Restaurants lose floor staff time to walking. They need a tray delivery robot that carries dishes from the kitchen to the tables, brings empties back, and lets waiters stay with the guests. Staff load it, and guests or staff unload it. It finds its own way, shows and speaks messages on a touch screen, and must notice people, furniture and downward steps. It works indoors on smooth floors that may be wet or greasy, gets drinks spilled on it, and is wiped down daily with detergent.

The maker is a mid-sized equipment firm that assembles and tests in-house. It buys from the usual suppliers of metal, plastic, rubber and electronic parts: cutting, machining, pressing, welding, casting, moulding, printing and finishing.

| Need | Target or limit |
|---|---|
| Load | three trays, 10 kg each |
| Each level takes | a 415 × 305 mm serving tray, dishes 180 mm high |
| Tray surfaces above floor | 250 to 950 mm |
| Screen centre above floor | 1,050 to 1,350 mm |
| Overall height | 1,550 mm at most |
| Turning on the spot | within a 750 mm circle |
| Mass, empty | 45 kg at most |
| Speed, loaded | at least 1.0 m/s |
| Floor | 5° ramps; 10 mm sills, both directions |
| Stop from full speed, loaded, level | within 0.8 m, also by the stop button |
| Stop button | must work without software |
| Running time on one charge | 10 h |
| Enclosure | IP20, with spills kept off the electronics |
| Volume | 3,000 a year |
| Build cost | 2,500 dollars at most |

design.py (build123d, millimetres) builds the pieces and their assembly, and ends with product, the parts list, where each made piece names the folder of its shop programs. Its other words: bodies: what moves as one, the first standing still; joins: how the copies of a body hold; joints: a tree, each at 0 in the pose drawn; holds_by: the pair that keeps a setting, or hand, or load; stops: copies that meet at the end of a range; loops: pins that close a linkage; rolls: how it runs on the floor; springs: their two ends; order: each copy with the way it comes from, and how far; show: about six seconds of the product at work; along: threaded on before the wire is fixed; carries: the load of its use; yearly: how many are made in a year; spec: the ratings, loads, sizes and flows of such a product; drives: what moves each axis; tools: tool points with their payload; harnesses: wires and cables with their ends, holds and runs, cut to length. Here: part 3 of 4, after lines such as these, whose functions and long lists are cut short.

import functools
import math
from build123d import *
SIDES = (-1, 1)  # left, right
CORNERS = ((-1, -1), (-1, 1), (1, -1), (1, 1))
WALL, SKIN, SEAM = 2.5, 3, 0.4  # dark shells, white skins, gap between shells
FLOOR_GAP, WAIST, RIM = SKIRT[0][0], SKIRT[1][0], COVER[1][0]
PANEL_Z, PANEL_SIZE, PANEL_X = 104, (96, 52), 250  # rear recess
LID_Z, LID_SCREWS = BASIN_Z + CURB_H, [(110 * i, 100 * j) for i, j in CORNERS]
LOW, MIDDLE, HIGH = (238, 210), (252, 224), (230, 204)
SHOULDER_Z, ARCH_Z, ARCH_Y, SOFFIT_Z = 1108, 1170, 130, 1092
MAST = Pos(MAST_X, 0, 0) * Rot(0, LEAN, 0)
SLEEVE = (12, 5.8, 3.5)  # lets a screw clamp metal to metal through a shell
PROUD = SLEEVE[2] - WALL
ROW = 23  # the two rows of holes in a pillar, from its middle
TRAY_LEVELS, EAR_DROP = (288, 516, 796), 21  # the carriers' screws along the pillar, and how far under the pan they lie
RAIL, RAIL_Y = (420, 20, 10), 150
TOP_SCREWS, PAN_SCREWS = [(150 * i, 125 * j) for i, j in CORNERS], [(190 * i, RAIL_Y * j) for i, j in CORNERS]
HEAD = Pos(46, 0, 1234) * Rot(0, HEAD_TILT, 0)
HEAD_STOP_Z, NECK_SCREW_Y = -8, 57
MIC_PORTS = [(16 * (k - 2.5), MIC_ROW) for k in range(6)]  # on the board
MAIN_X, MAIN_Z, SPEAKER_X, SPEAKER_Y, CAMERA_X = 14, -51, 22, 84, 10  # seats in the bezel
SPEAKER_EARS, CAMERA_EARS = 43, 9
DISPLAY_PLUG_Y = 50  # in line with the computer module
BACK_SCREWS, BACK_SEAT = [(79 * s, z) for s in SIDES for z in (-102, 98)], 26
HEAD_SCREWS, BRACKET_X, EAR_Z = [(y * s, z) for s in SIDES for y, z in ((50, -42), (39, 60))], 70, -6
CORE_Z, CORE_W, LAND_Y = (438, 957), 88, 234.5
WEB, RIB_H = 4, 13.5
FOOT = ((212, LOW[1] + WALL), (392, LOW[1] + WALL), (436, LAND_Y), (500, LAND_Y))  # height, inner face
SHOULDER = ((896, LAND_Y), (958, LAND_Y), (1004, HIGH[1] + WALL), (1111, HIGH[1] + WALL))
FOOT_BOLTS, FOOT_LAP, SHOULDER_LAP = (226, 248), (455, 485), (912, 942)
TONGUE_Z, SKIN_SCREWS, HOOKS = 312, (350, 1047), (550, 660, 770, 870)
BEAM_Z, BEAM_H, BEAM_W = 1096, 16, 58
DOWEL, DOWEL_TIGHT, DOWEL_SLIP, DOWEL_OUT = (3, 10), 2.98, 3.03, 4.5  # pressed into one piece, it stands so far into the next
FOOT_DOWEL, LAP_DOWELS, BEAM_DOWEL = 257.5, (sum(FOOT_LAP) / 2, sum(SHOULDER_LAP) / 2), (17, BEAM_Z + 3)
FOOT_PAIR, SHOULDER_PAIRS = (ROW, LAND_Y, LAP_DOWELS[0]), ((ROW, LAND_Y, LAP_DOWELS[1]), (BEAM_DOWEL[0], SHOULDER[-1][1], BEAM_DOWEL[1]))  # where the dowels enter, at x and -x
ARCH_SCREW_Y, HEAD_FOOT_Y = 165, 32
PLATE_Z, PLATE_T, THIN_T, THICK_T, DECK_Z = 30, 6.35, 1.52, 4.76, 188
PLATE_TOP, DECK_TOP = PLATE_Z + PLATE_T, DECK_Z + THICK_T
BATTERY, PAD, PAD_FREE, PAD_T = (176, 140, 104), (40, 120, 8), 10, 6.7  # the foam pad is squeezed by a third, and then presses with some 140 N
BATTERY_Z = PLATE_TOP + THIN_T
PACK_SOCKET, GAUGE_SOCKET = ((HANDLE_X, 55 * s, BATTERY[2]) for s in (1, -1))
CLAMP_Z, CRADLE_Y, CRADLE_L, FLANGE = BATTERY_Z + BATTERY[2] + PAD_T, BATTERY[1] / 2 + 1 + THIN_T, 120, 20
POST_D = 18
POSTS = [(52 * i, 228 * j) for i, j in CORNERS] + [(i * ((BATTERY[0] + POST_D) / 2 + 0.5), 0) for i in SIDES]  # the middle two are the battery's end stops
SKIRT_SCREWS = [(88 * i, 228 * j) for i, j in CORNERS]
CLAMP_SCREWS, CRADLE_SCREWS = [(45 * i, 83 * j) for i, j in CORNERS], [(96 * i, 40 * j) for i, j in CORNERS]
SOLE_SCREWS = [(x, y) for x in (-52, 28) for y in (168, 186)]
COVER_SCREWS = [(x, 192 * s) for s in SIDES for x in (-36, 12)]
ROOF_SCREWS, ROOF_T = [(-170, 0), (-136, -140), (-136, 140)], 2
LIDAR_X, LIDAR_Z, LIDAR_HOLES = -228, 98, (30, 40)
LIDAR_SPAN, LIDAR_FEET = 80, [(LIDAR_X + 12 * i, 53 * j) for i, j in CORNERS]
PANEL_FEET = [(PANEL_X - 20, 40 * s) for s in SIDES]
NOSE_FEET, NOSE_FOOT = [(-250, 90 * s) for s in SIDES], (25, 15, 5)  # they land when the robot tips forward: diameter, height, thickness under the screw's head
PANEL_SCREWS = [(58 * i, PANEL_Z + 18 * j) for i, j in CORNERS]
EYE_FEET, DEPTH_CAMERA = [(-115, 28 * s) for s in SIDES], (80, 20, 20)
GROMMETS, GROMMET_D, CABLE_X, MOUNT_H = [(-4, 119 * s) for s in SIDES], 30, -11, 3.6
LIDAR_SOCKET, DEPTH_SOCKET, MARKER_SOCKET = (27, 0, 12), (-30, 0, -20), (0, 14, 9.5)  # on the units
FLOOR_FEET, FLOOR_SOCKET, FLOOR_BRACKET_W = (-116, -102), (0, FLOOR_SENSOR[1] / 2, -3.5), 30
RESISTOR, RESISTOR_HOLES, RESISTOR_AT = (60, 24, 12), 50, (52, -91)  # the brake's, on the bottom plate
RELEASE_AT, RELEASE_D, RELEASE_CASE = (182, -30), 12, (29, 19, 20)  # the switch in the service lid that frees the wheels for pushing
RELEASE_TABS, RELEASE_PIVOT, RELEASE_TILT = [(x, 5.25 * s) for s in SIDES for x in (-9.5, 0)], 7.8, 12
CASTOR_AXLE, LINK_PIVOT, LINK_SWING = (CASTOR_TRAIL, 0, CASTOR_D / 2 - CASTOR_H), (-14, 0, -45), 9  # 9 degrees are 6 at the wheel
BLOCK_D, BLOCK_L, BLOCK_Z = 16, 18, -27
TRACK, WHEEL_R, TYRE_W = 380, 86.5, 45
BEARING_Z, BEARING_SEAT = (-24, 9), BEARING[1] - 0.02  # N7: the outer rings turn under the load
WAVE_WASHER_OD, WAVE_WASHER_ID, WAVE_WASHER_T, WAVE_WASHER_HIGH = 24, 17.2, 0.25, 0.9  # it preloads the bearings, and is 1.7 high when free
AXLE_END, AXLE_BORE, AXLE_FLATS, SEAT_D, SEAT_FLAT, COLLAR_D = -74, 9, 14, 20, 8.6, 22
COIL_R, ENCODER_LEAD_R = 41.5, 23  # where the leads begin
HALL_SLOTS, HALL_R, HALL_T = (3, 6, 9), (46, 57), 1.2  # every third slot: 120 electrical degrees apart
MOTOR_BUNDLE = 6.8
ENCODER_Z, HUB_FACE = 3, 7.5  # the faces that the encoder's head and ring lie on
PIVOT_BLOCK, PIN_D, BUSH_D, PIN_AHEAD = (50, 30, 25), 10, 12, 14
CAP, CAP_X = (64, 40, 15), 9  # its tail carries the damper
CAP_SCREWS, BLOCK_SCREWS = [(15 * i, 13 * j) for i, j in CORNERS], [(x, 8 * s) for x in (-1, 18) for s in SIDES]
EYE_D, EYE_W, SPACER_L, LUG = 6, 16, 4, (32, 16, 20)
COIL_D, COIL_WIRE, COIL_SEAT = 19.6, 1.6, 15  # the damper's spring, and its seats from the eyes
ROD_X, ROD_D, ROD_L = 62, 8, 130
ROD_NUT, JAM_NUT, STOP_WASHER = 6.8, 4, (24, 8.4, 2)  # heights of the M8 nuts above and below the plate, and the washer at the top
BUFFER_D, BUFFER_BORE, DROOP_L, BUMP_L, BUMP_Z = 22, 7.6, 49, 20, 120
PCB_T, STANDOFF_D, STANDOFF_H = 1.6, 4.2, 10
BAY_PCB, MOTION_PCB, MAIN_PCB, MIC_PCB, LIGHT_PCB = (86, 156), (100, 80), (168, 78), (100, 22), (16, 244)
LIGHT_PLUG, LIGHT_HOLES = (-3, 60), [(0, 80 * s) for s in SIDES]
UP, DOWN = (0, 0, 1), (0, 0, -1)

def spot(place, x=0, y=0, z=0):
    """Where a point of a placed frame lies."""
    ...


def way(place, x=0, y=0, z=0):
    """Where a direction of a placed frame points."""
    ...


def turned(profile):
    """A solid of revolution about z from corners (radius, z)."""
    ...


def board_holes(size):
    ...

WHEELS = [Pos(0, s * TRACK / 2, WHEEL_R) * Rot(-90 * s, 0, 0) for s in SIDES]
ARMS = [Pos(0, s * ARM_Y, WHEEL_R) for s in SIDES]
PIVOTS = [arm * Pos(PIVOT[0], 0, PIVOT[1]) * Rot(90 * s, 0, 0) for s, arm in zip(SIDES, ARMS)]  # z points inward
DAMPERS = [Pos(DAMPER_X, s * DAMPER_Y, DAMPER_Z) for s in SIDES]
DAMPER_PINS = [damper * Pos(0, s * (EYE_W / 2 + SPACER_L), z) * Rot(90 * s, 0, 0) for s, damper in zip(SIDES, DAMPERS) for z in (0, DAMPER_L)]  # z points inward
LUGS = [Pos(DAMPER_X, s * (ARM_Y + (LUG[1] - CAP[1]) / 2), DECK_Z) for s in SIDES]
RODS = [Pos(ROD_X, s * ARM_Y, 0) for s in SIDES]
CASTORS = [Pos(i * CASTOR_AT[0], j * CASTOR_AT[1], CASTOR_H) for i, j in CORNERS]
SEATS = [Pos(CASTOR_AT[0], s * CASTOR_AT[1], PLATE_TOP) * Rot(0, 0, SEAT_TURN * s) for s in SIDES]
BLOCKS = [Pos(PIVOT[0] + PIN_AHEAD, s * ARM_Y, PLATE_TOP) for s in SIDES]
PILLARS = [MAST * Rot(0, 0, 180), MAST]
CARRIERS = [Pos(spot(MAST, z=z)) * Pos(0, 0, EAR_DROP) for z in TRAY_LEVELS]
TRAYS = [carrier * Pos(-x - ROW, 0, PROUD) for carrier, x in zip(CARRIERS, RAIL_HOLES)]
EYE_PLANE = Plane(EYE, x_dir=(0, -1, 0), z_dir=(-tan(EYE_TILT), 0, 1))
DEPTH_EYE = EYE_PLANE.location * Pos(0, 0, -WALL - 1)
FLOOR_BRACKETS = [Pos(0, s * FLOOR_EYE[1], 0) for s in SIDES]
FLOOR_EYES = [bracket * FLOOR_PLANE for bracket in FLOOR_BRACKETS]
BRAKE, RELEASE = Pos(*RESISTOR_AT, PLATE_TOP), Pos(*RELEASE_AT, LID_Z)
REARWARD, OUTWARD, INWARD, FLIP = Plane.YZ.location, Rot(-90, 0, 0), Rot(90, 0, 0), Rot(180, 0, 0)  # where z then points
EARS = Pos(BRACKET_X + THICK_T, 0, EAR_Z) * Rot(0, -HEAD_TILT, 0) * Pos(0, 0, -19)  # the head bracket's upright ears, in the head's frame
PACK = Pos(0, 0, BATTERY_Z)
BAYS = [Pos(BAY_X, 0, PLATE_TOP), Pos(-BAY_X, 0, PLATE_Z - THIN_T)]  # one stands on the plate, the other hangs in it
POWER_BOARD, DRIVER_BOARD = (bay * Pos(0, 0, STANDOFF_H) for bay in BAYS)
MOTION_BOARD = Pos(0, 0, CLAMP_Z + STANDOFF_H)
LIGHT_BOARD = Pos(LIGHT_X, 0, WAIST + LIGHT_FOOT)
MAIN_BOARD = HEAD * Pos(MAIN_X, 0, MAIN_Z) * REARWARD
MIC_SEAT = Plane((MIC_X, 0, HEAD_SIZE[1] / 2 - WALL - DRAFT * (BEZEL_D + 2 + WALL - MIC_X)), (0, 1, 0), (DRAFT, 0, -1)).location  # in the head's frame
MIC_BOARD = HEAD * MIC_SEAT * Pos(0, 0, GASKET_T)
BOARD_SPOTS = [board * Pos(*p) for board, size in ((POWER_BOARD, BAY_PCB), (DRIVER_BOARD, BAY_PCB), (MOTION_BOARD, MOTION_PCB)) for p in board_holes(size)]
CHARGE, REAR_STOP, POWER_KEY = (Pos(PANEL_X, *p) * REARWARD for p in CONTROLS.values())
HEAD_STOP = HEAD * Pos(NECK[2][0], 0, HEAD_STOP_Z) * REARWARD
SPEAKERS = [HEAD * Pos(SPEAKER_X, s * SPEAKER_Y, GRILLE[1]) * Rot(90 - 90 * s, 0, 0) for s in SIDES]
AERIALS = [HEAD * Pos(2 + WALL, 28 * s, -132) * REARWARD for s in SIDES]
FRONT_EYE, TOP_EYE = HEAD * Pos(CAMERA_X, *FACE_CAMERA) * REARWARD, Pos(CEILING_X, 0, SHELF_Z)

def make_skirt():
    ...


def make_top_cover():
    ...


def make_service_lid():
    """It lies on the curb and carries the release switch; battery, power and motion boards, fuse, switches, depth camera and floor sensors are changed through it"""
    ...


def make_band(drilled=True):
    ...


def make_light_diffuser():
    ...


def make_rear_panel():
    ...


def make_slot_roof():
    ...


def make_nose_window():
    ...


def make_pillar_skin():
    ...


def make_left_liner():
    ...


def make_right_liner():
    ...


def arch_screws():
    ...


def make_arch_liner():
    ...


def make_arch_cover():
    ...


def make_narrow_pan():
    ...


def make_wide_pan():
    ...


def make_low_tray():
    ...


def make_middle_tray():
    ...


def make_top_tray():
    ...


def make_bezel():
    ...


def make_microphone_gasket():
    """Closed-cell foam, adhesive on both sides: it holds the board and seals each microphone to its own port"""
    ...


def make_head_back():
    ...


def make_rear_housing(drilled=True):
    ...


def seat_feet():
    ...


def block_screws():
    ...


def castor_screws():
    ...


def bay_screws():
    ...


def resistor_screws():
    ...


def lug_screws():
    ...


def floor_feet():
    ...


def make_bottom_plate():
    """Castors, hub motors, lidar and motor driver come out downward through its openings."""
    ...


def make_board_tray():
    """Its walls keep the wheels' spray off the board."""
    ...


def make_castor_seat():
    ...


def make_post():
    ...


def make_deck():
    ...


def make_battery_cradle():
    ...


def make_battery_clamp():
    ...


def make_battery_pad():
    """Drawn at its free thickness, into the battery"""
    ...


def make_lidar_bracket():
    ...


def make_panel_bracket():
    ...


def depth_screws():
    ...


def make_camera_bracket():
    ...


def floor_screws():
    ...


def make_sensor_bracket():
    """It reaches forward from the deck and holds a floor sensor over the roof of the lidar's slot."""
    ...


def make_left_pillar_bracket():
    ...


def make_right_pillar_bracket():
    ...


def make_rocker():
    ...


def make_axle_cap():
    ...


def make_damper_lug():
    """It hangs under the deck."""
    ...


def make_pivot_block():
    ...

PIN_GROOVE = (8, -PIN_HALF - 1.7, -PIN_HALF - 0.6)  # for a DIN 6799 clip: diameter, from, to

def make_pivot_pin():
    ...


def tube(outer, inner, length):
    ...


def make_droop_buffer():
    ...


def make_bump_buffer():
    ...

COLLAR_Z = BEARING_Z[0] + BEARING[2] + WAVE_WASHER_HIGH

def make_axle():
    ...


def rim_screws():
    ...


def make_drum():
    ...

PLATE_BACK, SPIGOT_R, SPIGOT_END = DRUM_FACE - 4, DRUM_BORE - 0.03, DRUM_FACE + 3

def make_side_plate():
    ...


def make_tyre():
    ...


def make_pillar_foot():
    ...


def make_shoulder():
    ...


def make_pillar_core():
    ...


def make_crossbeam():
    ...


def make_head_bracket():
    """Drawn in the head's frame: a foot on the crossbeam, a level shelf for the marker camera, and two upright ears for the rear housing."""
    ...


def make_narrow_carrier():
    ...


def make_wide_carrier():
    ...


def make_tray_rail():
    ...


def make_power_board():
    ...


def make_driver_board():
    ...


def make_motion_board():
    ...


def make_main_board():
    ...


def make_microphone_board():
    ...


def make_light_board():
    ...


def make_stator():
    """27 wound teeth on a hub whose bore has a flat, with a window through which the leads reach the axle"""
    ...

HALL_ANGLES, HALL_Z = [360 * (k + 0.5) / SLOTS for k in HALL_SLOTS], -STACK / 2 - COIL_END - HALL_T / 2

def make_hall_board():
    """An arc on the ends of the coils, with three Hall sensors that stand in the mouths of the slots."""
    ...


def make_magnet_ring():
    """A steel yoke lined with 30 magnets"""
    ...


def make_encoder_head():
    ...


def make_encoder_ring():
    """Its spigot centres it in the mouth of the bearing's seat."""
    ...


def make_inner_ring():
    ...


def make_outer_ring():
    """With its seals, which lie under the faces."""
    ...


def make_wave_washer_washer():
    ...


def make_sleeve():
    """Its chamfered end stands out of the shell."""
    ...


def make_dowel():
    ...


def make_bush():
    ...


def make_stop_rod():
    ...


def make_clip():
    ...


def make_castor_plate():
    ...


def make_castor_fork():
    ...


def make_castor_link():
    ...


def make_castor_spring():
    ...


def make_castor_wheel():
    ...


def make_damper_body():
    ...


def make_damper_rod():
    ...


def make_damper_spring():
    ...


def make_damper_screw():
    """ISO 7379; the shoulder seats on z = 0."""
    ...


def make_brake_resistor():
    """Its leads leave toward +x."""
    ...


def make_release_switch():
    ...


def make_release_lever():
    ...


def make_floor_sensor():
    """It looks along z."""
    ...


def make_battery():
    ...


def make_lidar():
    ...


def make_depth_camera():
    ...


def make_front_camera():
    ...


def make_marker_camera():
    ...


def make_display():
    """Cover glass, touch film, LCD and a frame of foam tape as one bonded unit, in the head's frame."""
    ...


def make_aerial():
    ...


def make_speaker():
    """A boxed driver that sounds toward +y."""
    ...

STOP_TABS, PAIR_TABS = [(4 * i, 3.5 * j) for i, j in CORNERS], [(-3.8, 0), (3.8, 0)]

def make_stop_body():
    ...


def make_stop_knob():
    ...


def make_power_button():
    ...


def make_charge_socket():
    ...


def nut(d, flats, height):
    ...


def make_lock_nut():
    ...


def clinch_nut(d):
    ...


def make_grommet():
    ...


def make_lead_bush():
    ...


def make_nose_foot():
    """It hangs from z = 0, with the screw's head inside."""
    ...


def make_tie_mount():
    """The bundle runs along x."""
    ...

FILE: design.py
HEADS = {"ISO7380": {3: (5.7, 1.65), 4: (7.6, 2.2), 5: (9.5, 2.75), 6: (10.5, 3.3)}, "ISO4762": {5: (8.5, 5), 6: (10, 6)}, "ISO7045": {3: (5.6, 2.4)},
         "TAPPING": {2.2: (4.2, 1.8), 2.9: (5.5, 2.4), 3.5: (6.6, 2.9), 4.2: (8, 3.5)}}  # diameter, height


@functools.cache
def screw(name):
    standard, size = SCREWS[name].split()
    d, length = (float(v) for v in size.lstrip("M").split("x"))
    across, height = HEADS[standard][d]
    crown = [(across / 2, height, 0.5)] if standard == "ISO4762" else [(across / 2, 0.25 * height), (0.42 * across, 0.7 * height), (0.28 * across, height)]
    point = (0.8 * d, 0.1 * d) if standard == "TAPPING" else (0.12 * d, 0.38 * d)
    with BuildPart() as part:
        add(turned([(0, -length), (point[1], -length), (d / 2, point[0] - length), (d / 2, 0), (across / 2, 0), *crown, (0, height)]))
        with BuildSketch(Plane.XY.offset(height)):
            if standard in ("TAPPING", "ISO7045"):
                Rectangle(0.9 * d, 0.22 * d)
                Rectangle(0.22 * d, 0.9 * d)
            else:
                RegularPolygon((0.4 if standard == "ISO4762" else 0.32) * d, 6, major_radius=False)
        extrude(amount=-0.6 * height, mode=Mode.SUBTRACT)
    return part.part


# Screws: size, and where each one sits; all machine screws carry a thread-locking patch


def across(heights, y, turn):
    return [pillar * Pos(i * ROW, y, z) * turn for pillar in PILLARS for z in heights for i in SIDES]


def tray_mounts(depth):
    """Where the carriers are screwed on, so far behind the liners' faces."""
    return [pillar * Pos(i * ROW, face[1] + depth, z) * INWARD for pillar in PILLARS for z, face in zip(TRAY_LEVELS, (LOW, MIDDLE, MIDDLE)) for i in SIDES]


def rail_mounts(z):
    return [carrier * Pos(i * ROW, j * RAIL_Y, z) * FLIP for carrier in CARRIERS for i, j in CORNERS]


def dowel_places():
    """For each pillar: two in the foot, four in the core, two in the crossbeam."""
    sunk = DOWEL[1] - DOWEL_OUT
    pairs = [(ROW, FOOT[0][1] - DOWEL_OUT, FOOT_DOWEL), *((x, y - sunk, z) for x, y, z in (FOOT_PAIR, *SHOULDER_PAIRS))]
    return [pillar * Pos(i * x, y, z) * OUTWARD for pillar in PILLARS for x, y, z in pairs for i in SIDES]


FASTENERS = {
    "Seat screw": ("ISO7380 M5x12", [foot * Pos(0, 0, THICK_T) for foot in seat_feet()]),
    "Castor screw": ("ISO7380 M5x12", [place * Pos(0, 0, -2.5) * FLIP for place in castor_screws()]),
    "Block screw": ("ISO7380 M6x16", [Pos(*p, PLATE_Z) * FLIP for p in block_screws()]),
    "Rim screw": ("ISO7380 M3x10", [wheel * Pos(*p, PLATE_BACK) * FLIP for wheel in WHEELS for p in rim_screws()]),
    "Cap screw": ("ISO4762 M6x25", [arm * Pos(*p, -AXLE_FLATS / 2 - CAP[2]) * FLIP for arm in ARMS for p in CAP_SCREWS]),
    "Post screw": ("ISO7380 M6x16", [Pos(*p, PLATE_Z) * FLIP for p in POSTS]),
    "Deck screw": ("ISO7380 M6x16", [Pos(*p, DECK_TOP) for p in POSTS]),
    "Lug screw": ("ISO7380 M5x16", [Pos(*p, DECK_TOP) for p in lug_screws()]),
    "Resistor screw": ("ISO7380 M4x8", [Pos(*p, PLATE_TOP + 2) for p in resistor_screws()]),
    "Sensor foot screw": ("ISO7380 M4x8", [Pos(*p, DECK_TOP + THIN_T) for p in floor_feet()]),
    "Floor sensor screw": ("ISO7045 M3x6", [bracket * place for bracket in FLOOR_BRACKETS for place in floor_screws()]),

    "Cradle screw": ("ISO7380 M4x8", [Pos(*p, BATTERY_Z) for p in CRADLE_SCREWS]),
    "Clamp screw": ("ISO7380 M5x6", [Pos(*p, CLAMP_Z + THIN_T) for p in CLAMP_SCREWS]),
    "Bay screw": ("ISO7380 M4x8", bay_screws()),
    "Board screw": ("ISO7045 M3x6", [place * Pos(0, 0, PCB_T) for place in BOARD_SPOTS]),
    "Panel foot screw": ("ISO7380 M5x12", [Pos(*p, PLATE_TOP + THICK_T) for p in PANEL_FEET]),
    "Nose foot screw": ("ISO7380 M5x12", [Pos(*p, PLATE_Z - NOSE_FOOT[2]) * FLIP for p in NOSE_FEET]),
    "Bracket screw": ("ISO7380 M4x10", [Pos(*p, DECK_TOP + THICK_T) for p in EYE_FEET]),
    "Lidar foot screw": ("ISO7380 M4x8", [Pos(*p, PLATE_Z - THIN_T) * FLIP for p in LIDAR_FEET]),
    "Lidar screw": ("ISO7045 M3x6", [Pos(LIDAR_X + i * LIDAR_HOLES[0] / 2, j * LIDAR_HOLES[1] / 2, LIDAR_Z - THIN_T) * FLIP for i, j in CORNERS]),
    "Panel screw": ("ISO7045 M3x8", [Pos(PANEL_X, *p) * REARWARD for p in PANEL_SCREWS]),
    "Depth camera screw": ("ISO7045 M3x10", depth_screws()),
    "Skirt screw": ("ISO7380 M4x8", [Pos(*p, PLATE_TOP + WALL) for p in SKIRT_SCREWS]),
    "Ledge screw": ("TAPPING 2.9x9.5", [Pos(*p, WAIST + ROOF_T) for p in ROOF_SCREWS] + [LIGHT_BOARD * Pos(*p, PCB_T) for p in LIGHT_HOLES]),
    "Sole screw": ("ISO7380 M6x14", [Pos(x, s * y, DECK_TOP + THICK_T) for s in SIDES for x, y in SOLE_SCREWS]),
    "Cover screw": ("ISO7380 M4x8", [Pos(*p, DECK_TOP + THICK_T + WALL) for p in COVER_SCREWS]),
    "Lid screw": ("ISO7380 M4x8", [Pos(*p, DECK_TOP + WALL) for p in LID_SCREWS]),
    "Foot screw": ("ISO7380 M6x16", across(FOOT_BOLTS, FOOT[0][1] - THICK_T, INWARD)),
    "Lap screw": ("ISO7380 M5x10", across(FOOT_LAP + SHOULDER_LAP, LAND_Y + WEB, OUTWARD)),
    "Beam screw": ("ISO7380 M5x16", across([BEAM_Z + BEAM_H / 2], SHOULDER[-1][1] + WEB, OUTWARD)),
    "Head foot screw": ("ISO4762 M5x22", [MAST * Pos(i * ROW, j * HEAD_FOOT_Y, BEAM_Z) * FLIP for i, j in CORNERS]),
    "Band screw": ("ISO7380 M4x10", across([TONGUE_Z], FOOT[0][1] + RIB_H + 2.55, OUTWARD)),
    "Skin screw": ("TAPPING 3.5x16", [pillar * Pos(i * ROW, face[1], z) * INWARD for pillar in PILLARS for z, face in zip(SKIN_SCREWS, (LOW, HIGH)) for i in SIDES]),
    "Arch screw": ("TAPPING 4.2x32", [MAST * Pos(*p, SOFFIT_Z) * FLIP for p in arch_screws()]),
    "Carrier screw": ("ISO7380 M5x16", tray_mounts(-PROUD - THICK_T)),
    "Rail screw": ("ISO7380 M5x16", rail_mounts(-THICK_T)),
    "Pan screw": ("ISO7380 M5x10", [tray * Pos(*p) * FLIP for tray in TRAYS for p in PAN_SCREWS]),
    "Tray screw": ("TAPPING 3.5x9.5", [tray * Pos(*p) * FLIP for tray in TRAYS for p in TOP_SCREWS]),
    "Head board screw": ("TAPPING 2.9x9.5", [MAIN_BOARD * Pos(*p, PCB_T) for p in board_holes(MAIN_PCB)]),
    "Speaker screw": ("TAPPING 2.9x9.5", [speaker * Pos(2, 0, s * SPEAKER_EARS) * REARWARD for speaker in SPEAKERS for s in SIDES]),
    "Front camera screw": ("TAPPING 2.2x6.5", [FRONT_EYE * Pos(s * CAMERA_EARS, 0, 1.2) for s in SIDES]),
    "Back screw": ("TAPPING 2.9x9.5", [HEAD * Pos(BACK_SEAT + WALL, *p) * REARWARD for p in BACK_SCREWS]),
    "Head screw": ("TAPPING 4.2x16", [HEAD * Pos(BRACKET_X + THICK_T, *p) * REARWARD for p in HEAD_SCREWS]),
    "Marker camera screw": ("ISO7045 M3x6", [TOP_EYE * Pos(0, 19 * s, 2) for s in SIDES]),
    "Housing screw": ("ISO7045 M3x6", [HEAD * EARS * Pos(WALL, s * NECK_SCREW_Y, 0) * REARWARD for s in SIDES]),
}
SCREWS = {name: size for name, (size, _) in FASTENERS.items()}


def copies(piece, places):
    return [place * piece for place in places]


def screws(name):
    return copies(screw(name), FASTENERS[name][1])


# Pin-outs of the plugs; rails that end in F or in a unit's name lie behind a resettable fuse of their own
SUPPLY_PINS = ("+12V", "+5V", "GND", "STOP", "KEY", "HOLD", "ARM", "DOCKED")
DRIVE_PINS = ("+12V", "GND", "CANH", "CANL", "STOP")
GAUGE_PINS = ("GND", "SCL", "SDA", "ALERT", "PACK_NTC")
LIDAR_PINS = ("+5V_LIDAR", "GND", "LIDAR_TX", "LIDAR_RX")
LIGHT_PINS = ("+5VF", "GND", "PIXELS")
MAST_PINS = ("+12V", "GND", "LOOP_A", "COIL", "LOOP_B", "STOP")
REAR_STOP_PINS = ("+12VF", "LOOP_A", "GND", "LOOP_B")
BUS_PINS = ("CANH", "CANL", "GND")
RELEASE_PINS = ("BRAKE", "LOAD", "COIL", "READY")
RESISTOR_PINS = ("LOAD", "GND")
MIC_PINS = ("+3V3", "GND", "MIC_CLK", *(f"MIC_{k + 1}" for k in range(len(MIC_PORTS))))


def camera_pins(name):
    return f"+5V_{name}", f"{name}_DM", f"{name}_DP", "GND"


def floor_pins(tag):
    return "+5V_FLOOR", "GND", f"FLOOR_{tag}"


def encoder_pins(tag):
    """A and B are RS-422 pairs."""
    return "+5V_MOTORS", "GND", *(f"{line}{tag}_{pole}" for line in "AB" for pole in "PN")


def hall_pins(tag):
    return "+5V_MOTORS", "GND", *(f"HALL_{phase}{tag}" for phase in "UVW"), f"NTC{tag}"


def feedback_pins(tag):
    """The last pin takes the screen."""
    return *encoder_pins(tag), *hall_pins(tag), "GND"


# Wiring

HANDS = list(enumerate(zip(SIDES, ("left", "right"))))
TIE_LEVELS, UPRIGHT = (265, 378, 518, 638, 758, 878, 1016), OUTWARD * Rot(0, 0, -90)  # the mounts on a pillar
MAST_BUNDLES = (6.6, 3.2)  # supply, stop loops and CAN on the left, the depth camera's USB on the right
MOUNTS = {  # adhesive tie mounts: what each sticks to, and where; the bundle runs along its x
    **{f"supply {end}": ("Battery cradle-1", Pos(x, -CRADLE_Y, 124) * INWARD) for end, x in (("rear", 45), ("front", -52))},
    **{f"{hand} motor": ("Battery cradle-1", Pos(-50, s * CRADLE_Y, WHEEL_R) * Rot(-90 * s, 0, 0)) for k, (s, hand) in HANDS},
    "light": ("Deck-1", Pos(106, 42, DECK_Z) * Rot(180, 0, -15)),
    **{f"mast {end}": ("Deck-1", Pos(x, y, DECK_Z) * Rot(180, 0, turn)) for end, x, y, turn in (("rear", 114, -88, -45), ("front", 42, -148, 0))},
    **{f"{hand} floor": (f"Sensor bracket-{k + 1}", FLOOR_BRACKETS[k] * Pos(-137, -6 * s, DECK_TOP) * FLIP) for k, (s, hand) in HANDS},
    "depth front": ("Camera bracket-1", Pos(-150, 29, DECK_TOP + THICK_T) * Rot(0, 0, 15)),
    "depth rear": ("Deck-1", Pos(-76, 102, DECK_TOP) * Rot(0, 0, 40)),
    **{f"{hand} deck": ("Deck-1", Pos(CABLE_X, 155 * s, DECK_TOP) * Rot(0, 0, 90)) for k, (s, hand) in HANDS},
    **{f"{hand} {z}": (f"{piece}-{k + 1}", PILLARS[k] * Pos(0, y + WEB, z) * UPRIGHT) for k, (s, hand) in HANDS
       for piece, y, heights in (("Pillar foot", FOOT[0][1], TIE_LEVELS[:2]), ("Pillar core", MIDDLE[1] + WALL, TIE_LEVELS[2:-1]), ("Shoulder", SHOULDER[-1][1], TIE_LEVELS[-1:])) for z in heights},
    **{f"{hand} {name}": ("Crossbeam-1", PILLARS[k] * Pos(0, y, BEAM_Z + 6) * Rot(0, 0, 90)) for k, (s, hand) in HANDS for name, y in (("corner", 165), ("beam", 100))},
    **{f"{hand} neck": ("Head bracket-1", HEAD * Pos(BRACKET_X + THICK_T, 14 * s, -56.5) * Rot(0, 90, 0)) for k, (s, hand) in HANDS},
    "marker": ("Head bracket-1", HEAD * Pos(BRACKET_X + THICK_T, 22, 48) * Rot(0, 90, 0)),
}
COLOURS = ("white", "yellow", "green", "blue", "brown", "grey", "violet", "white", "yellow")
FEEDBACK_COLOURS = ("red", "black", "white", "brown", "grey", "violet", "orange", "black", "yellow", "green", "blue", "pink")


def mount(name):
    return f"Tie mount-{list(MOUNTS).index(name) + 1}"


def ties(bundle, *names, **more):
    """Cable ties on these mounts, round a bundle so thick."""
    return {name: {"tie": mount(name), "at": spot(MOUNTS[name][1], z=MOUNT_H + bundle / 2), "along": way(MOUNTS[name][1], x=1), **more} for name in names}


def post_tie(n, side, bundle):
    return {"post": {"tie": f"Post-{n}", "at": (POSTS[n - 1][0], side * (POST_D + bundle) / 2, 150), "along": UP}}


def taped(y, z, bundle):
    return {"by": "tape", "on": "Display-1", "at": spot(HEAD, 7 + bundle / 2, y, z), "along": way(HEAD, z=1)}


def plug(board, ref, **more):
    return {"board": f"{board} board-1", "ref": ref, **more}


def outlet(copy, by, place, at, out, row, **more):
    return {"on": copy, "by": by, "at": spot(place, *at), "out": way(place, *out), "row": way(place, *row), **more}


def soldered(copy, place, tabs, back):
    return outlet(copy, "solder", place, (0, 0, back), DOWN, (1, 0, 0), pins={str(n): spot(place, *tab, back) for n, tab in enumerate(tabs, 1)})


def wires(nets, size, amps, ends="ab"):
    """Pin to pin; amps is what the supply wires carry."""
    supply = {"GND": "black", "+12V": "orange", "+12VF": "orange", **dict.fromkeys(("+5V", "+5VF", "+3V3", "BAT", "VM", "CHARGER"), "red")}
    supply.update({net: "red" for net in nets if net.startswith("+5V_")})
    return [[net, f"{ends[0]}.{n}", f"{ends[1]}.{n}", f"{size} {supply.get(net, COLOURS[n - 1])}", amps if net in supply or "GND" not in nets else 0.1] for n, net in enumerate(nets, 1)]


def link(name, after, a, b, via, cover=None, holds=None, **conductors):
    """A harness with two ends."""
    return {"name": name, "after": after, "ends": {"a": a, "b": b}, "holds": holds or {}, "runs": [{"via": ["a", *via, "b"], **({"cover": cover} if cover else {})}], **conductors}


def screened(kind, d, nets, colours, start, end, first_pins=(1, 1)):
    """Twisted pairs in a screen, whose drain wire lies on the last pin."""
    cores = [[net, *(str(pin + n) for pin in first_pins), colour, 0.1] for n, (net, colour) in enumerate(zip(nets, (*colours, "screen")))]
    return [{"kind": f"{kind} screened twisted pair cable", "d": d, "from": start, "to": end, "cores": cores}]


def motor_harness(k, s, hand):
    """Phases and feedback pass the window in the stator's hub and leave through the hollow axle, the feedback in its screen; their plugs go on once the motor is shut."""
    n, wheel, tag = k + 1, WHEELS[k], hand[0].upper()
    sensors = [(net, f"{end}.{pin}") for end, nets in (("encoder", encoder_pins(tag)), ("halls", hall_pins(tag))) for pin, net in enumerate(nets, 1)]
    cores = [[net, start, f"bore.{pin}", f"AWG28 PTFE {colour}", 0.1] for pin, ((net, start), colour) in enumerate(zip(sensors, FEEDBACK_COLOURS), 1)]
    return {"name": f"{hand} motor", "after": f"Encoder head-{n}",
            "ends": {"winding": outlet(f"Stator-{n}", "lead", wheel, (COIL_R, 0, -12.6), (-1, 0, 0), (0, 1, 0), pitch=2.1),
                     "encoder": outlet(f"Encoder head-{n}", "solder", wheel, (ENCODER_LEAD_R, 0, ENCODER_Z), DOWN, (0, 1, 0), pitch=1.27),
                     "halls": outlet(f"Hall board-{n}", "solder", wheel * Rot(0, 0, HALL_ANGLES[0]), (HALL_R[0], 0, HALL_Z - HALL_T / 2), (-1, 0, -0.1), (0, 1, 0), pitch=1.27),
                     "bore": {"on": f"Axle-{n}", "by": "strip", "at": spot(wheel, z=-22), "along": way(wheel, z=-1)},
                     "phases": plug("Driver", f"J{3 + 2 * k}", fitted_in_place=True), "feedback": plug("Driver", f"J{4 + 2 * k}", fitted_in_place=True)},
            "holds": {"mouth": {"by": f"Lead bush-{n}", "at": spot(wheel, z=AXLE_END + 3), "along": way(wheel, z=-1)},
                      **ties(MOTOR_BUNDLE + 0.6, f"{hand} motor", after="@cradle"), "fork": {"at": (-85, 77 * s, WHEEL_R + 3.5), "along": (-1, -0.2 * s, 0.2)}},
            "runs": [{"via": ["winding", 55, spot(wheel, 12, 0, -6.5), "bore"], "cover": "sleeve"}, {"via": ["encoder", 41, spot(wheel, 10, 0, -5.5), "bore"], "cover": "sleeve"},
                     {"via": ["halls", 66, spot(wheel, 25, 12, -9), spot(wheel, 12, 1, -6.5), "bore"], "cover": "sleeve"},
                     ["bore", 49.3, "mouth"], {"via": ["mouth", 75, (-10, 90 * s, WHEEL_R), f"{hand} motor", 35.5, "fork"], "cover": "braid"}, ["fork", 90, "phases"], ["fork", 68, "feedback"]],
            "wires": wires([phase + tag for phase in "UVW"], "AWG16 PTFE", 6, ("winding", "phases")) + cores,
            "cables": screened("12x0.08", 4.5, feedback_pins(tag), FEEDBACK_COLOURS, "bore", "feedback")}


def foot_plug(k, out, mates):
    """One half of the plug pair in a foot's groove, where mast and base part."""
    by, z = (("Micro-Fit 2x5", 310), ("USB-A", 321))[k]
    return outlet(f"Pillar foot-{k + 1}", by, PILLARS[k], (0, FOOT[0][1] + WEB + 4.5, z), out, (1, 0, 0), mates=f"{mates}.foot")


def foot_way(k, s, hand):
    """Holds and way from the deck to the plug pair."""
    first = f"{hand} {TIE_LEVELS[0]}"
    return ({**ties(MAST_BUNDLES[k], f"{hand} deck"), **ties(MAST_BUNDLES[k], first, after="@mast")},
            [f"{hand} deck", 120, (CABLE_X, 200 * s, 199), first, (37.5, 32.5)[k], "foot"])


def mast_way(k, s, hand):
    """Holds and way from the plug pair, up the groove in a pillar and along the crossbeam, to the neck."""
    at = lambda y, z, x=0: spot(PILLARS[k], x * s, y, z)
    stations = [f"{hand} {z}" for z in (*TIE_LEVELS[1:], "corner", "beam", "neck")]
    legs = ([(61, 34)[k]], [146, at(224, 393), at(243, 436), at(243, 498)], [121], [121], [121], [146, at(243, 898), at(243, 958), at(218, 1004)],
            [138, at(214, 1102)], [66], [132, at(45, 1126, -12)])
    return ties(MAST_BUNDLES[k], *stations), ["foot", *(step for leg, station in zip(legs, stations) for step in (*leg, station))]


def usb_cable(start, end):
    """Ready made; its screen runs on through the shells of its plugs."""
    return [{"kind": "USB cable", "d": MAST_BUNDLES[1], "from": start, "to": end, "amps": 0.4}]


def bus_cable(start, end, first_pins):
    return screened("2x0.14", 3.2, BUS_PINS, ("yellow", "green"), start, end, first_pins)


(LEFT_FOOT_HOLDS, LEFT_FOOT_RUN), (RIGHT_FOOT_HOLDS, RIGHT_FOOT_RUN) = (foot_way(k, s, hand) for k, (s, hand) in HANDS)
(LEFT_HOLDS, LEFT_RUN), (RIGHT_HOLDS, RIGHT_RUN) = (mast_way(k, s, hand) for k, (s, hand) in HANDS)
HARNESSES = [
    link("battery", "Power board-1", outlet("Battery-1", "XT60", PACK, PACK_SOCKET, UP, (0, 1, 0), after="@deck"), plug("Power", "J1"), [150],
         wires=wires(("GND", "BAT"), "AWG12 silicone", 14)),
    link("battery gauge", "Motion board-1", outlet("Battery-1", "JST PH 5", PACK, GAUGE_SOCKET, UP, (0, 1, 0)), plug("Motion", "J6"), [80], wires=wires(GAUGE_PINS, "AWG26", 0.1)),
    link("drive supply", "Power board-1", plug("Power", "J2"), plug("Driver", "J1"), [135, (110, -78, 121), "supply rear", 98, "supply front", 160, (-112, -66, 122)],
         holds=ties(9.2, "supply rear", "supply front"), wires=wires(("GND", "VM"), "AWG12 silicone", 12)),
    link("logic supply", "Motion board-1", plug("Power", "J6"), plug("Motion", "J1"), [130, "post", 95, (66, -14, 188)], holds=post_tie(6, -1, 5.3), wires=wires(SUPPLY_PINS, "AWG22", 1.3)),
    link("drive bus", "Motion board-1", plug("Driver", "J2"), plug("Motion", "J2"), [150, "post", 95, (-66, 15, 188)], "twisted", post_tie(5, 1, 3.6), wires=wires(DRIVE_PINS, "AWG24", 0.3)),
    *(motor_harness(k, s, hand) for k, (s, hand) in HANDS),
    link("lidar", "@lidar", outlet("Lidar-1", "JST GH 4", Pos(LIDAR_X, 0, LIDAR_Z), LIDAR_SOCKET, (1, 0, 0), (0, 1, 0)), plug("Motion", "J3"), [125, (-125, -2, 118), "post", 95, (-66, -16, 188)],
         "twisted", post_tie(5, -1, 2.5), wires=wires(LIDAR_PINS, "AWG26", 0.4)),
    link("rear stop", "@controls", plug("Power", "J4"), soldered("Stop switch-1", REAR_STOP, STOP_TABS, -30), [95], wires=wires(REAR_STOP_PINS, "AWG24", 0.1)),
    link("power button", "@controls", plug("Power", "J5"), soldered("Power button-1", POWER_KEY, PAIR_TABS, -30), [100], wires=wires(("KEY_FEED", "KEY"), "AWG24", 0.1)),
    link("charging", "@controls", plug("Power", "J3"), soldered("Charge socket-1", CHARGE, PAIR_TABS, -22), [95], wires=wires(("CHARGER", "GND"), "AWG18", 6)),
    link("light", "@deck", plug("Motion", "J4"), plug("Light", "J1"), [80, "light", 150, (205, 58, 190)], holds=ties(2.1, "light"), wires=wires(LIGHT_PINS, "AWG26", 0.7)),
    link("brake resistor", "Power board-1", outlet("Brake resistor-1", "lead", BRAKE, (RESISTOR_HOLES / 2 - 5, -4, 7), (1, 0, 0), (0, 1, 0), pitch=4), plug("Power", "J8"),
         [95, (100, -82, 62)], "sleeve", wires=wires(RESISTOR_PINS, "AWG16 silicone", 5)),
    link("brake release", "@deck", plug("Power", "J9"), {**soldered("Release switch-1", RELEASE, RELEASE_TABS, -RELEASE_CASE[2] - 8), "by": "spade 6.3"}, [175],
         wires=wires(RELEASE_PINS, "AWG16 silicone", 5)),
    *(link(f"{hand} floor sensor", "@deck", outlet(f"Floor sensor-{k + 1}", "JST GH 3", FLOOR_EYES[k], FLOOR_SOCKET, (0, 1, 0), (1, 0, 0)), plug("Motion", f"J{7 + k}"),
           [118, f"{hand} floor", 145], "twisted", ties(2.1, f"{hand} floor"), wires=wires(floor_pins(hand[0].upper()), "AWG26", 0.1)) for k, (s, hand) in HANDS),
    {"name": "left base", "after": "@deck", "ends": {"a": plug("Power", "J7"), "bus": plug("Motion", "J5"), "foot": {**foot_plug(0, DOWN, "left pillar"), "after": "@mast"}},
     "holds": {**ties(5.4, "mast rear", "mast front"), **LEFT_FOOT_HOLDS},
     "runs": [{"via": ["a", 150, (148, -68, 155), "mast rear", 100, "mast front", 120, (8, -140, 174), (-2, -122, 176), (*GROMMETS[0], DECK_Z + 2), "left deck"], "cover": "braid"},
              ["bus", 140, (-12, -85, 178), (GROMMETS[0][0] - 5, GROMMETS[0][1], DECK_Z + 2), "left deck"], {"via": LEFT_FOOT_RUN, "cover": "braid"}],
     "wires": wires(MAST_PINS, "AWG22", 1.5, ("a", "foot")), "cables": bus_cable("bus", "foot", (1, len(MAST_PINS) + 1))},
    {"name": "left pillar", "after": "Beam screw-4", "ends": {"foot": foot_plug(0, UP, "left base"), "b": plug("Main", "J1", after="@head"), "bus": plug("Main", "J2", after="@head")},
     "holds": LEFT_HOLDS, "runs": [{"via": LEFT_RUN, "cover": "braid"}, ["left neck", 78, spot(HEAD, 60, -16, -32), "b"], ["left neck", 75, spot(HEAD, 60, -6, -32), "bus"]],
     "wires": wires(MAST_PINS, "AWG22", 1.5, ("foot", "b")), "cables": bus_cable("foot", "bus", (len(MAST_PINS) + 1, 1))},
    {"name": "right base", "after": "@deck",
     "ends": {"camera": outlet("Depth camera-1", "USB-C", DEPTH_EYE, DEPTH_SOCKET, DOWN, (1, 0, 0)), "foot": {**foot_plug(1, DOWN, "right pillar"), "after": "@mast"}},
     "holds": {**ties(MAST_BUNDLES[1], "depth front", "depth rear"), **RIGHT_FOOT_HOLDS},
     "runs": [["camera", 56, "depth front", 109, "depth rear", 92, "right deck"], RIGHT_FOOT_RUN], "cables": usb_cable("camera", "foot")},
    {"name": "right pillar", "after": "Beam screw-4", "ends": {"foot": foot_plug(1, UP, "right base"), "usb": plug("Main", "J3", after="@head")}, "holds": RIGHT_HOLDS,
     "runs": [RIGHT_RUN, ["right neck", 46, "usb"]], "cables": usb_cable("foot", "usb")},
    link("display", "Main board-1", outlet("Display-1", "FFC 40", HEAD, (8.2, DISPLAY_PLUG_Y, 45), DOWN, (0, 1, 0)), plug("Main", "J10"), [65],
         cables=[{"kind": "FFC 40-way 0.5 pitch, 100 ohm, with ground foil", "from": "a", "to": "b", "amps": 0.15}]),
    *(link(f"{hand} speaker", "Main board-1", outlet(f"Speaker-{k + 1}", "lead", HEAD, (34, s * (SPEAKER_Y - 10), 20), (0, -s, 0), UP, pitch=1.2), plug("Main", f"J{8 + k}"),
           [65, spot(HEAD, 40, 60 * s, 0)], "twisted", wires=wires([f"{hand.upper()}_{pole}" for pole in "PN"], "AWG26", 0.6)) for k, (s, hand) in HANDS),
    link("front camera", "Main board-1", outlet("Front camera-1", "JST SH 4", FRONT_EYE, (0, -3, 3.1), (0, -1, 0), (1, 0, 0)), plug("Main", "J6"), [65, "tape", 105, spot(HEAD, 36, -29, 0)],
         "twisted", {"tape": taped(-29, 62, 2.1)}, wires=wires(camera_pins("FACE"), "AWG28 PTFE", 0.1)),
    link("microphones", "@microphones", plug("Microphone", "J1"), plug("Main", "J7"), [88, "tape", 95, spot(HEAD, 38, 26, -2)],
         holds={"tape": taped(26, 52, 2.9)}, wires=wires(MIC_PINS, "AWG28 PTFE", 0.1)),
    *(link(f"{name} aerial", "Main board-1", outlet(f"Aerial-{k + 1}", "lead", AERIALS[k], (0, 0, 0.4), (1, 0.4, 1), (0, 1, 0)), plug("Main", f"J{11 + k}", exit=way(HEAD, y=-1)), [length],
           cables=[{"kind": "coax", "d": 1.13, "from": "a", "to": "b"}]) for k, (name, length) in enumerate((("Wi-Fi", 100), ("LTE", 70)))),
    link("marker camera", "Marker camera-1", outlet("Marker camera-1", "JST GH 4", TOP_EYE, MARKER_SOCKET, (0, 1, 0), (1, 0, 0)), plug("Main", "J5"),
         [80, spot(HEAD, 96, 38, 86), "marker", 100, spot(HEAD, 66, 18, 10)], "twisted", ties(2.1, "marker"), wires=wires(camera_pins("MARKER"), "AWG28 PTFE", 0.3)),
    link("head stop", "Marker camera-1", soldered("Stop switch-2", HEAD_STOP, STOP_TABS, -30), plug("Main", "J4"), [150, spot(HEAD, 55, -10, 30)], wires=wires(MAST_PINS[2:], "AWG26", 0.1)),
]


if __name__ == "__main__":
    assembly = Compound(children=[
        make_bottom_plate(),  # Bottom plate-1
        *copies(make_castor_seat(), SEATS),  # Castor seat
        *copies(clinch_nut(5), [place * Pos(0, 0, THICK_T) for place in castor_screws()[8:]]),  # Castor nut
        *copies(make_castor_plate(), CASTORS),  # Castor plate
        *copies(make_castor_fork(), CASTORS),  # Castor fork
        *copies(make_castor_link(), CASTORS),  # Castor link
        *copies(make_castor_spring(), [castor * Pos(LINK_PIVOT[0] - BLOCK_L, 0, BLOCK_Z) * REARWARD for castor in CASTORS]),  # Castor spring
        *copies(make_castor_wheel(), [castor * Pos(CASTOR_AXLE) * INWARD for castor in CASTORS]),  # Castor wheel
        *copies(make_pivot_block(), BLOCKS),  # Pivot block
        *copies(make_pivot_pin(), PIVOTS),  # Pivot pin
        *copies(make_clip(), [pivot * Pos(0, 0, PIN_GROOVE[1] + 0.05) for pivot in PIVOTS]),  # Pin clip
        *copies(make_rocker(), ARMS),  # Rocker
        *copies(make_bush(), [pivot * turn * Pos(0, 0, PIVOT_BLOCK[1] / 2) for pivot in PIVOTS for turn in (Pos(), FLIP)]),  # Bush
        *copies(make_axle_cap(), [arm * Pos(0, 0, -AXLE_FLATS / 2) for arm in ARMS]),  # Axle cap
        *copies(make_damper_body(), DAMPERS),  # Damper body
        *copies(make_damper_rod(), DAMPERS),  # Damper rod
        *copies(make_damper_spring(), [damper * Pos(0, 0, COIL_SEAT) for damper in DAMPERS]),  # Damper spring
        *copies(tube(10, EYE_D + 0.1, SPACER_L), DAMPER_PINS),  # Damper spacer
        *copies(make_damper_screw(), DAMPER_PINS),  # Damper screw
        *copies(make_damper_lug(), LUGS),  # Damper lug
        *copies(make_stop_rod(), [rod * Pos(0, 0, PLATE_Z - JAM_NUT - 0.5 + ROD_L) for rod in RODS]),  # Stop rod
        *copies(nut(ROD_D, 13, ROD_NUT), [rod * Pos(0, 0, PLATE_TOP) for rod in RODS]),  # Rod nut
        *copies(nut(ROD_D, 13, JAM_NUT), [rod * Pos(0, 0, PLATE_Z - JAM_NUT) for rod in RODS]),  # Jam nut
        *copies(make_droop_buffer(), [rod * Pos(0, 0, PLATE_TOP + ROD_NUT) for rod in RODS]),  # Droop buffer
        *copies(make_bump_buffer(), [rod * Pos(0, 0, BUMP_Z) for rod in RODS]),  # Bump buffer
        *copies(tube(*STOP_WASHER), [rod * Pos(0, 0, BUMP_Z + BUMP_L) for rod in RODS]),  # Stop washer
        *copies(make_lock_nut(), [rod * Pos(0, 0, BUMP_Z + BUMP_L + STOP_WASHER[2]) for rod in RODS]),  # Lock nut
        *copies(make_axle(), WHEELS),  # Axle
        *copies(make_lead_bush(), [wheel * Pos(0, 0, AXLE_END) for wheel in WHEELS]),  # Lead bush
        *copies(make_stator(), WHEELS),  # Stator
        *copies(make_hall_board(), WHEELS),  # Hall board
        *copies(make_magnet_ring(), WHEELS),  # Magnet ring
        *copies(make_encoder_head(), [wheel * Pos(0, 0, ENCODER_Z) for wheel in WHEELS]),  # Encoder head
        *copies(make_encoder_ring(), [wheel * Pos(0, 0, HUB_FACE) for wheel in WHEELS]),  # Encoder ring
        *copies(make_inner_ring(), [wheel * Pos(0, 0, z) for wheel in WHEELS for z in BEARING_Z]),  # Bearing inner ring
        *copies(make_outer_ring(), [wheel * Pos(0, 0, z) for wheel in WHEELS for z in BEARING_Z]),  # Bearing outer ring
        *copies(make_wave_washer_washer(), [wheel * Pos(0, 0, COLLAR_Z - WAVE_WASHER_HIGH) for wheel in WHEELS]),  # Wave washer
        *copies(make_drum(), WHEELS),  # Drum
        *copies(make_side_plate(), WHEELS),  # Side plate
        *copies(make_tyre(), WHEELS),  # Tyre
        make_battery_cradle(),  # Battery cradle-1
        *copies(clinch_nut(5), [Pos(*p, CLAMP_Z - THIN_T) * FLIP for p in CLAMP_SCREWS]),  # Cradle nut
        PACK * make_battery(),  # Battery-1
        Pos(0, 0, CLAMP_Z - PAD_FREE) * make_battery_pad(),  # Battery pad-1
        Pos(0, 0, CLAMP_Z) * make_battery_clamp(),  # Battery clamp-1
        *copies(make_board_tray(), BAYS),  # Board tray
        *copies(tube(STANDOFF_D, 3, STANDOFF_H), [place * Pos(0, 0, -STANDOFF_H) for place in BOARD_SPOTS]),  # Standoff
        POWER_BOARD * make_power_board(),  # Power board-1
        DRIVER_BOARD * make_driver_board(),  # Driver board-1
        MOTION_BOARD * make_motion_board(),  # Motion board-1
        BRAKE * make_brake_resistor(),  # Brake resistor-1
        Pos(LIDAR_X, 0, PLATE_Z - THIN_T) * make_lidar_bracket(),  # Lidar bracket-1
        Pos(LIDAR_X, 0, LIDAR_Z) * make_lidar(),  # Lidar-1
        *copies(make_nose_foot(), [Pos(*p, PLATE_Z) for p in NOSE_FEET]),  # Nose foot
        make_panel_bracket(),  # Panel bracket-1
        make_rear_panel(),  # Rear panel-1
        *copies(make_stop_body(), [REAR_STOP, HEAD_STOP]),  # Stop switch
        *copies(make_stop_knob(), [REAR_STOP, HEAD_STOP]),  # Stop knob
        POWER_KEY * make_power_button(),  # Power button-1
        CHARGE * make_charge_socket(),  # Charge socket-1
        *copies(nut(16, 19, 3), [place * Pos(0, 0, -WALL - 3) for place in (REAR_STOP, POWER_KEY, CHARGE, HEAD_STOP)]),  # Panel nut
        *copies(make_post(), [Pos(*p, PLATE_TOP) for p in POSTS]),  # Post
        make_skirt(),  # Skirt-1
        make_slot_roof(),  # Slot roof-1
        make_light_diffuser(),  # Light diffuser-1
        LIGHT_BOARD * make_light_board(),  # Light board-1
        make_deck(),  # Deck-1
        *copies(clinch_nut(6), [Pos(x, s * y, DECK_Z) * FLIP for s in SIDES for x, y in SOLE_SCREWS]),  # Deck nut
        *copies(make_grommet(), [Pos(*p, DECK_Z) for p in GROMMETS]),  # Grommet
        make_camera_bracket(),  # Camera bracket-1
        DEPTH_EYE * make_depth_camera(),  # Depth camera-1
        *copies(make_sensor_bracket(), FLOOR_BRACKETS),  # Sensor bracket
        *copies(make_floor_sensor(), FLOOR_EYES),  # Floor sensor
        make_left_pillar_bracket(),  # Left pillar bracket-1
        make_right_pillar_bracket(),  # Right pillar bracket-1
        make_top_cover(),  # Top cover-1
        make_service_lid(),  # Service lid-1
        RELEASE * make_release_switch(),  # Release switch-1
        RELEASE * Pos(0, 0, RELEASE_PIVOT) * Rot(0, -RELEASE_TILT, 0) * make_release_lever(),  # Release lever-1
        RELEASE * Pos(0, 0, WALL) * nut(RELEASE_D, 14, 2.5),  # Release nut-1
        EYE_PLANE.location * make_nose_window(),  # Nose window-1
        make_band(),  # Band-1
        *copies(make_pillar_foot(), PILLARS),  # Pillar foot
        *copies(make_pillar_core(), PILLARS),  # Pillar core

        *copies(make_shoulder(), PILLARS),  # Shoulder
        MAST * make_crossbeam(),  # Crossbeam-1
        *copies(make_dowel(), dowel_places()),  # Dowel
        MAST * make_left_liner(),  # Left liner-1
        MAST * make_right_liner(),  # Right liner-1
        *copies(make_pillar_skin(), PILLARS),  # Pillar skin
        MAST * make_arch_liner(),  # Arch liner-1
        MAST * make_arch_cover(),  # Arch cover-1
        CARRIERS[0] * make_narrow_carrier(),  # Narrow carrier-1
        *copies(make_wide_carrier(), CARRIERS[1:]),  # Wide carrier
        TRAYS[0] * make_narrow_pan(),  # Narrow pan-1
        *copies(make_wide_pan(), TRAYS[1:]),  # Wide pan
        *copies(make_sleeve(), [*tray_mounts(WALL), *rail_mounts(SLEEVE[2])]),  # Sleeve
        *copies(make_tray_rail(), [tray * Pos(0, s * RAIL_Y, WALL) for tray in TRAYS for s in SIDES]),  # Tray rail
        TRAYS[0] * make_low_tray(),  # Low tray-1
        TRAYS[1] * make_middle_tray(),  # Middle tray-1
        TRAYS[2] * make_top_tray(),  # Top tray-1
        HEAD * make_head_bracket(),  # Head bracket-1
        HEAD * make_bezel(),  # Bezel-1
        HEAD * make_display(),  # Display-1
        HEAD * make_head_back(),  # Head back-1
        HEAD * make_rear_housing(),  # Rear housing-1
        MAIN_BOARD * make_main_board(),  # Main board-1
        MIC_BOARD * make_microphone_board(),  # Microphone board-1
        HEAD * MIC_SEAT * make_microphone_gasket(),  # Microphone gasket-1
        *copies(make_speaker(), SPEAKERS),  # Speaker
        FRONT_EYE * make_front_camera(),  # Front camera-1
        TOP_EYE * make_marker_camera(),  # Marker camera-1
        *copies(make_aerial(), AERIALS),  # Aerial
        *copies(make_tie_mount(), [place for _, place in MOUNTS.values()]),  # Tie mount
        *screws("Seat screw"),  # Seat screw
        *screws("Castor screw"),  # Castor screw
        *screws("Block screw"),  # Block screw
        *screws("Rim screw"),  # Rim screw
        *screws("Cap screw"),  # Cap screw
        *screws("Post screw"),  # Post screw
        *screws("Deck screw"),  # Deck screw
        *screws("Lug screw"),  # Lug screw
        *screws("Resistor screw"),  # Resistor screw
        *screws("Sensor foot screw"),  # Sensor foot screw
        *screws("Floor sensor screw"),  # Floor sensor screw
        *screws("Cradle screw"),  # Cradle screw
        *screws("Clamp screw"),  # Clamp screw
        *screws("Bay screw"),  # Bay screw
        *screws("Board screw"),  # Board screw
        *screws("Panel foot screw"),  # Panel foot screw
        *screws("Nose foot screw"),  # Nose foot screw
        *screws("Bracket screw"),  # Bracket screw
        *screws("Lidar foot screw"),  # Lidar foot screw
        *screws("Lidar screw"),  # Lidar screw
        *screws("Panel screw"),  # Panel screw
        *screws("Depth camera screw"),  # Depth camera screw
        *screws("Skirt screw"),  # Skirt screw
        *screws("Ledge screw"),  # Ledge screw
        *screws("Sole screw"),  # Sole screw
        *screws("Cover screw"),  # Cover screw
        *screws("Lid screw"),  # Lid screw
        *screws("Foot screw"),  # Foot screw
        *screws("Lap screw"),  # Lap screw
        *screws("Beam screw"),  # Beam screw
        *screws("Head foot screw"),  # Head foot screw
        *screws("Band screw"),  # Band screw
        *screws("Skin screw"),  # Skin screw
        *screws("Arch screw"),  # Arch screw
        *screws("Carrier screw"),  # Carrier screw
        *screws("Rail screw"),  # Rail screw
        *screws("Pan screw"),  # Pan screw
        *screws("Tray screw"),  # Tray screw
        *screws("Head board screw"),  # Head board screw
        *screws("Speaker screw"),  # Speaker screw
        *screws("Front camera screw"),  # Front camera screw
        *screws("Back screw"),  # Back screw
        *screws("Head screw"),  # Head screw
        *screws("Marker camera screw"),  # Marker camera screw
        *screws("Housing screw"),  # Housing screw
    ])


def named(piece, *numbers):
    return [f"{piece}-{n}" for n in numbers]


def batch(piece, size=None, index=0):
    """The index-th lot of so many copies; without a size, all screws of that name."""
    size = size or len(FASTENERS[piece][1])
    return named(piece, *range(index * size + 1, (index + 1) * size + 1))


def put(names, source=None, travel=30):
    return {"put": [names] if isinstance(names, str) else names, **({"from": source, "travel": travel} if source else {})}


def mounts(*hosts):
    return [put(mount(name), way(place, z=1), 15) for name, (host, place) in MOUNTS.items() if host in hosts]


def made(material, finish, *names):
    return {name: {"folder": name.lower().replace(" ", "_"), "material": material, "finish": finish} for name in names}


def unit(name, material, finish, grams, **more):
    return {"bought": name, "material": material, "finish": finish, "grams": grams, **more}


def thread(male, d, pitch, start, end):
    return {"male": male, "d": d, "pitch": pitch, "from": start, "to": end}


FRONT, REAR = (-1, 0, 0), (1, 0, 0)
ALONG, BENEATH, BEHIND = way(MAST, z=1), way(MAST, z=-1), way(HEAD, x=1)
CASTOR_NAMES = ["front left", "front right", "rear left", "rear right"]
TRAY_PIECES = [("Narrow carrier-1", "Narrow pan-1", "Low tray-1"), ("Wide carrier-1", "Wide pan-1", "Middle tray-1"), ("Wide carrier-2", "Wide pan-2", "Top tray-1")]
PRESSED = [("Standoff", 4, ["Board tray-1", "Board tray-2", "Battery clamp-1"]), ("Cradle nut", 4, ["Battery cradle-1"]), ("Deck nut", 8, ["Deck-1"]), ("Castor nut", 4, batch("Castor seat", 2)),
           ("Dowel", 2, [host for n in (1, 2) for host in (f"Pillar foot-{n}", f"Pillar core-{n}", f"Pillar core-{n}", "Crossbeam-1")]),
           ("Sleeve", 2, [*["Left liner-1"] * 3, *["Right liner-1"] * 3, *(pan for _, pan, _ in TRAY_PIECES for _ in SIDES)])]  # so many at a time, into these in turn
CASTOR = "sprung swivel castor, top plate 60 x 60 with holes 46 x 46, 64 x 22 polyurethane, 60 kg, 6 mm travel, 30 N/mm, 60 N preload"
DAMPER = "oil damper with coil spring and bushed eyes, 116 long, stroke 28, 0.4 N s/mm, spring 1.2 N/mm and 88 free"
TOGGLE = "sealed toggle switch M12, on-off, DPST, 15 A"
MOTOR = "frameless outer-rotor hub motor 128 x 22, 27 slots, 30 poles, 24 V 6 A, 6 N m, 0.5 ohm, with three Hall sensors and thermistor"
ENCODER = "magnetic ring encoder, 4096 counts, 5 V, RS-422"
STOP = "emergency stop button 16 mm, 30 mm low head, twist release, 2 NC, 3 A"
BARREL = [thread(True, 16, 1, (0, 0, -0.5), (0, 0, -10))]


def drive_steps(k, s, hand):
    """One rocker is pinned to its block; its hub motor is built, and clamped to it from below; the damper follows with its lug."""
    n, out, inside = k + 1, (0, s, 0), (0, -s, 0)
    bearing = lambda i: [f"Bearing inner ring-{2 * k + i}", f"Bearing outer ring-{2 * k + i}"]
    return [
        {"group": f"{hand} drum", "steps": [put(f"Drum-{n}"), put(f"Tyre-{n}", out, 60), put(f"Magnet ring-{n}", inside, 50), put(bearing(2), inside, 50), put(f"Encoder ring-{n}", inside, 50)]},
        {"group": f"{hand} side plate", "steps": [put(f"Side plate-{n}"), put(bearing(1), out)]},
        {"group": f"{hand} motor", "steps": [put(f"Axle-{n}"), put(f"Lead bush-{n}", inside), put([f"Stator-{n}", f"Hall board-{n}"], out, 50), put(f"Encoder head-{n}", out),
                                             put(f"Wave washer-{n}", inside, 70), put(f"@{hand} drum", out, 60), put(f"@{hand} side plate", inside, 70), put(batch("Rim screw", 6, k), inside)]},
        put(f"Rocker-{n}", UP, 130), put(f"Pivot pin-{n}", inside, 55), put(f"Pin clip-{n}", FRONT, 20),
        put(f"@{hand} motor", DOWN, 160), put(f"Axle cap-{n}", DOWN, 60), put(batch("Cap screw", 4, k), DOWN, 70),
        {"group": f"{hand} damper", "steps": [put(f"Damper lug-{n}"), put(f"Damper spacer-{2 * n}", inside), put([f"Damper {part}-{n}" for part in ("body", "rod", "spring")], inside),
                                              put(f"Damper screw-{2 * n}", inside, 40)]},
        put(f"Damper spacer-{2 * n - 1}", inside), put(f"@{hand} damper", inside, 50), put(f"Damper screw-{2 * n - 1}", inside, 40)]


def tray_steps(k, carrier, pan, top):
    return [{"group": f"tray {k + 1}", "steps": [put(pan), put(batch("Sleeve", 4, k + 3), DOWN), put(carrier, DOWN), put(batch("Tray rail", 2, k), UP),
                                                 put([*batch("Rail screw", 4, k), *batch("Pan screw", 4, k)], DOWN), put(top, UP), put(batch("Tray screw", 4, k), DOWN)]},
            put(f"@tray {k + 1}", FRONT, 520), put(batch("Carrier screw", 2, k), (0, 1, 0)), put(batch("Carrier screw", 2, k + 3), (0, -1, 0))]


product = {
    "name": "Restaurant tray delivery robot",
    "yearly": 3000,
    "pieces": {
        **made("PC-ABS", "#3d3d3c plastic", "Skirt", "Top cover", "Service lid", "Rear panel", "Bezel"),
        **made("PC-ABS", "#262626 plastic", "Left liner", "Right liner", "Arch liner", "Low tray", "Middle tray", "Top tray"),
        **made("PC-ABS", "#161616 plastic", "Narrow pan", "Wide pan"),
        **made("PC-ABS", "#f1eee8 plastic", "Band", "Pillar skin", "Arch cover", "Head back", "Rear housing"),
        **made("ABS", "black plastic", "Slot roof"),
        **made("PC", "#bfe2f5 plastic", "Light diffuser"),
        **made("acrylic", "#08080a plastic", "Nose window"),
        **made("mild steel S235", "zinc steel", "Left pillar bracket", "Right pillar bracket", "Head bracket"),
        **made("galvanised steel DX51D", "zinc steel", "Battery cradle", "Battery clamp", "Lidar bracket", "Board tray", "Sensor bracket"),
        **made("steel C45", "zinc steel", "Axle", "Pivot pin"),
        **made("aluminium 5052-H32", "aluminium", "Deck", "Castor seat", "Panel bracket", "Camera bracket"),
        **made("aluminium 5052-H32", "black paint", "Narrow carrier", "Wide carrier"),
        **made("aluminium 6061-T6", "aluminium", "Bottom plate", "Axle cap", "Pivot block", "Damper lug", "Post", "Tray rail"),
        **made("aluminium 6063-T6", "aluminium", "Pillar core", "Crossbeam"),
        **made("aluminium A380", "aluminium", "Rocker", "Drum", "Side plate", "Pillar foot", "Shoulder"),
        **made("rubber NBR", "black rubber", "Tyre", "Droop buffer", "Bump buffer"),
        **made("foam", "black rubber", "Battery pad", "Microphone gasket"),
        **made("FR4", "green plastic", "Power board", "Driver board", "Motion board", "Main board", "Microphone board", "Light board"),
        "Castor plate": unit(CASTOR, "zinc steel", "zinc steel", 100),
        "Castor fork": unit(CASTOR, "zinc steel", "zinc steel", 125),
        "Castor link": unit(CASTOR, "zinc steel", "zinc steel", 50),
        "Castor spring": unit(CASTOR, "rubber", "#d8a31a plastic", 4),
        "Castor wheel": unit(CASTOR, "rubber", "grey", 60),
        "Damper body": unit(DAMPER, "aluminium", "aluminium", 30),
        "Damper rod": unit(DAMPER, "steel", "bright steel", 20),
        "Damper spring": unit(DAMPER, "spring steel", "blackened steel", 10),
        "Damper spacer": unit("spacer 10 x 6.1 x 4", "aluminium", "aluminium", 0.5),
        "Damper screw": unit("shoulder screw 6 x 20, M5, ISO 7379, 12.9", "alloy steel 12.9", "blackened steel", 8.2, threads=[thread(True, 5, 0.8, (0, 0, -2.4), (0, 0, -9.5))]),
        "Stator": unit(MOTOR, "steel", "copper", 1450),
        "Hall board": unit(MOTOR, "FR4", "green plastic", 3),
        "Magnet ring": unit(MOTOR, "steel", "steel", 390),
        "Encoder head": unit(ENCODER, "FR4", "green plastic", 8),
        "Encoder ring": unit(ENCODER, "steel", "blackened steel", 4),
        "Bearing inner ring": {"bought": "BEARING 6003"},  # 6003-2RS C3; the balls are left out
        "Bearing outer ring": {"bought": "BEARING 6003"},
        "Wave washer": unit("wave spring washer 17 x 24 x 0.25, for 17 mm shaft, 30 N", "spring steel", "bright steel", 0.432, flexible=True),
        "Bush": unit("flanged plain bush 10 x 12 x 10, flange 18, plastic", "PA6", "grey plastic", 1),
        "Pin clip": {"bought": "DIN6799 8"},
        "Stop rod": {"bought": f"ROD M{ROD_D}x{ROD_L}"},
        "Rod nut": {"bought": "ISO4032 M8"},
        "Jam nut": {"bought": "ISO4035 M8"},
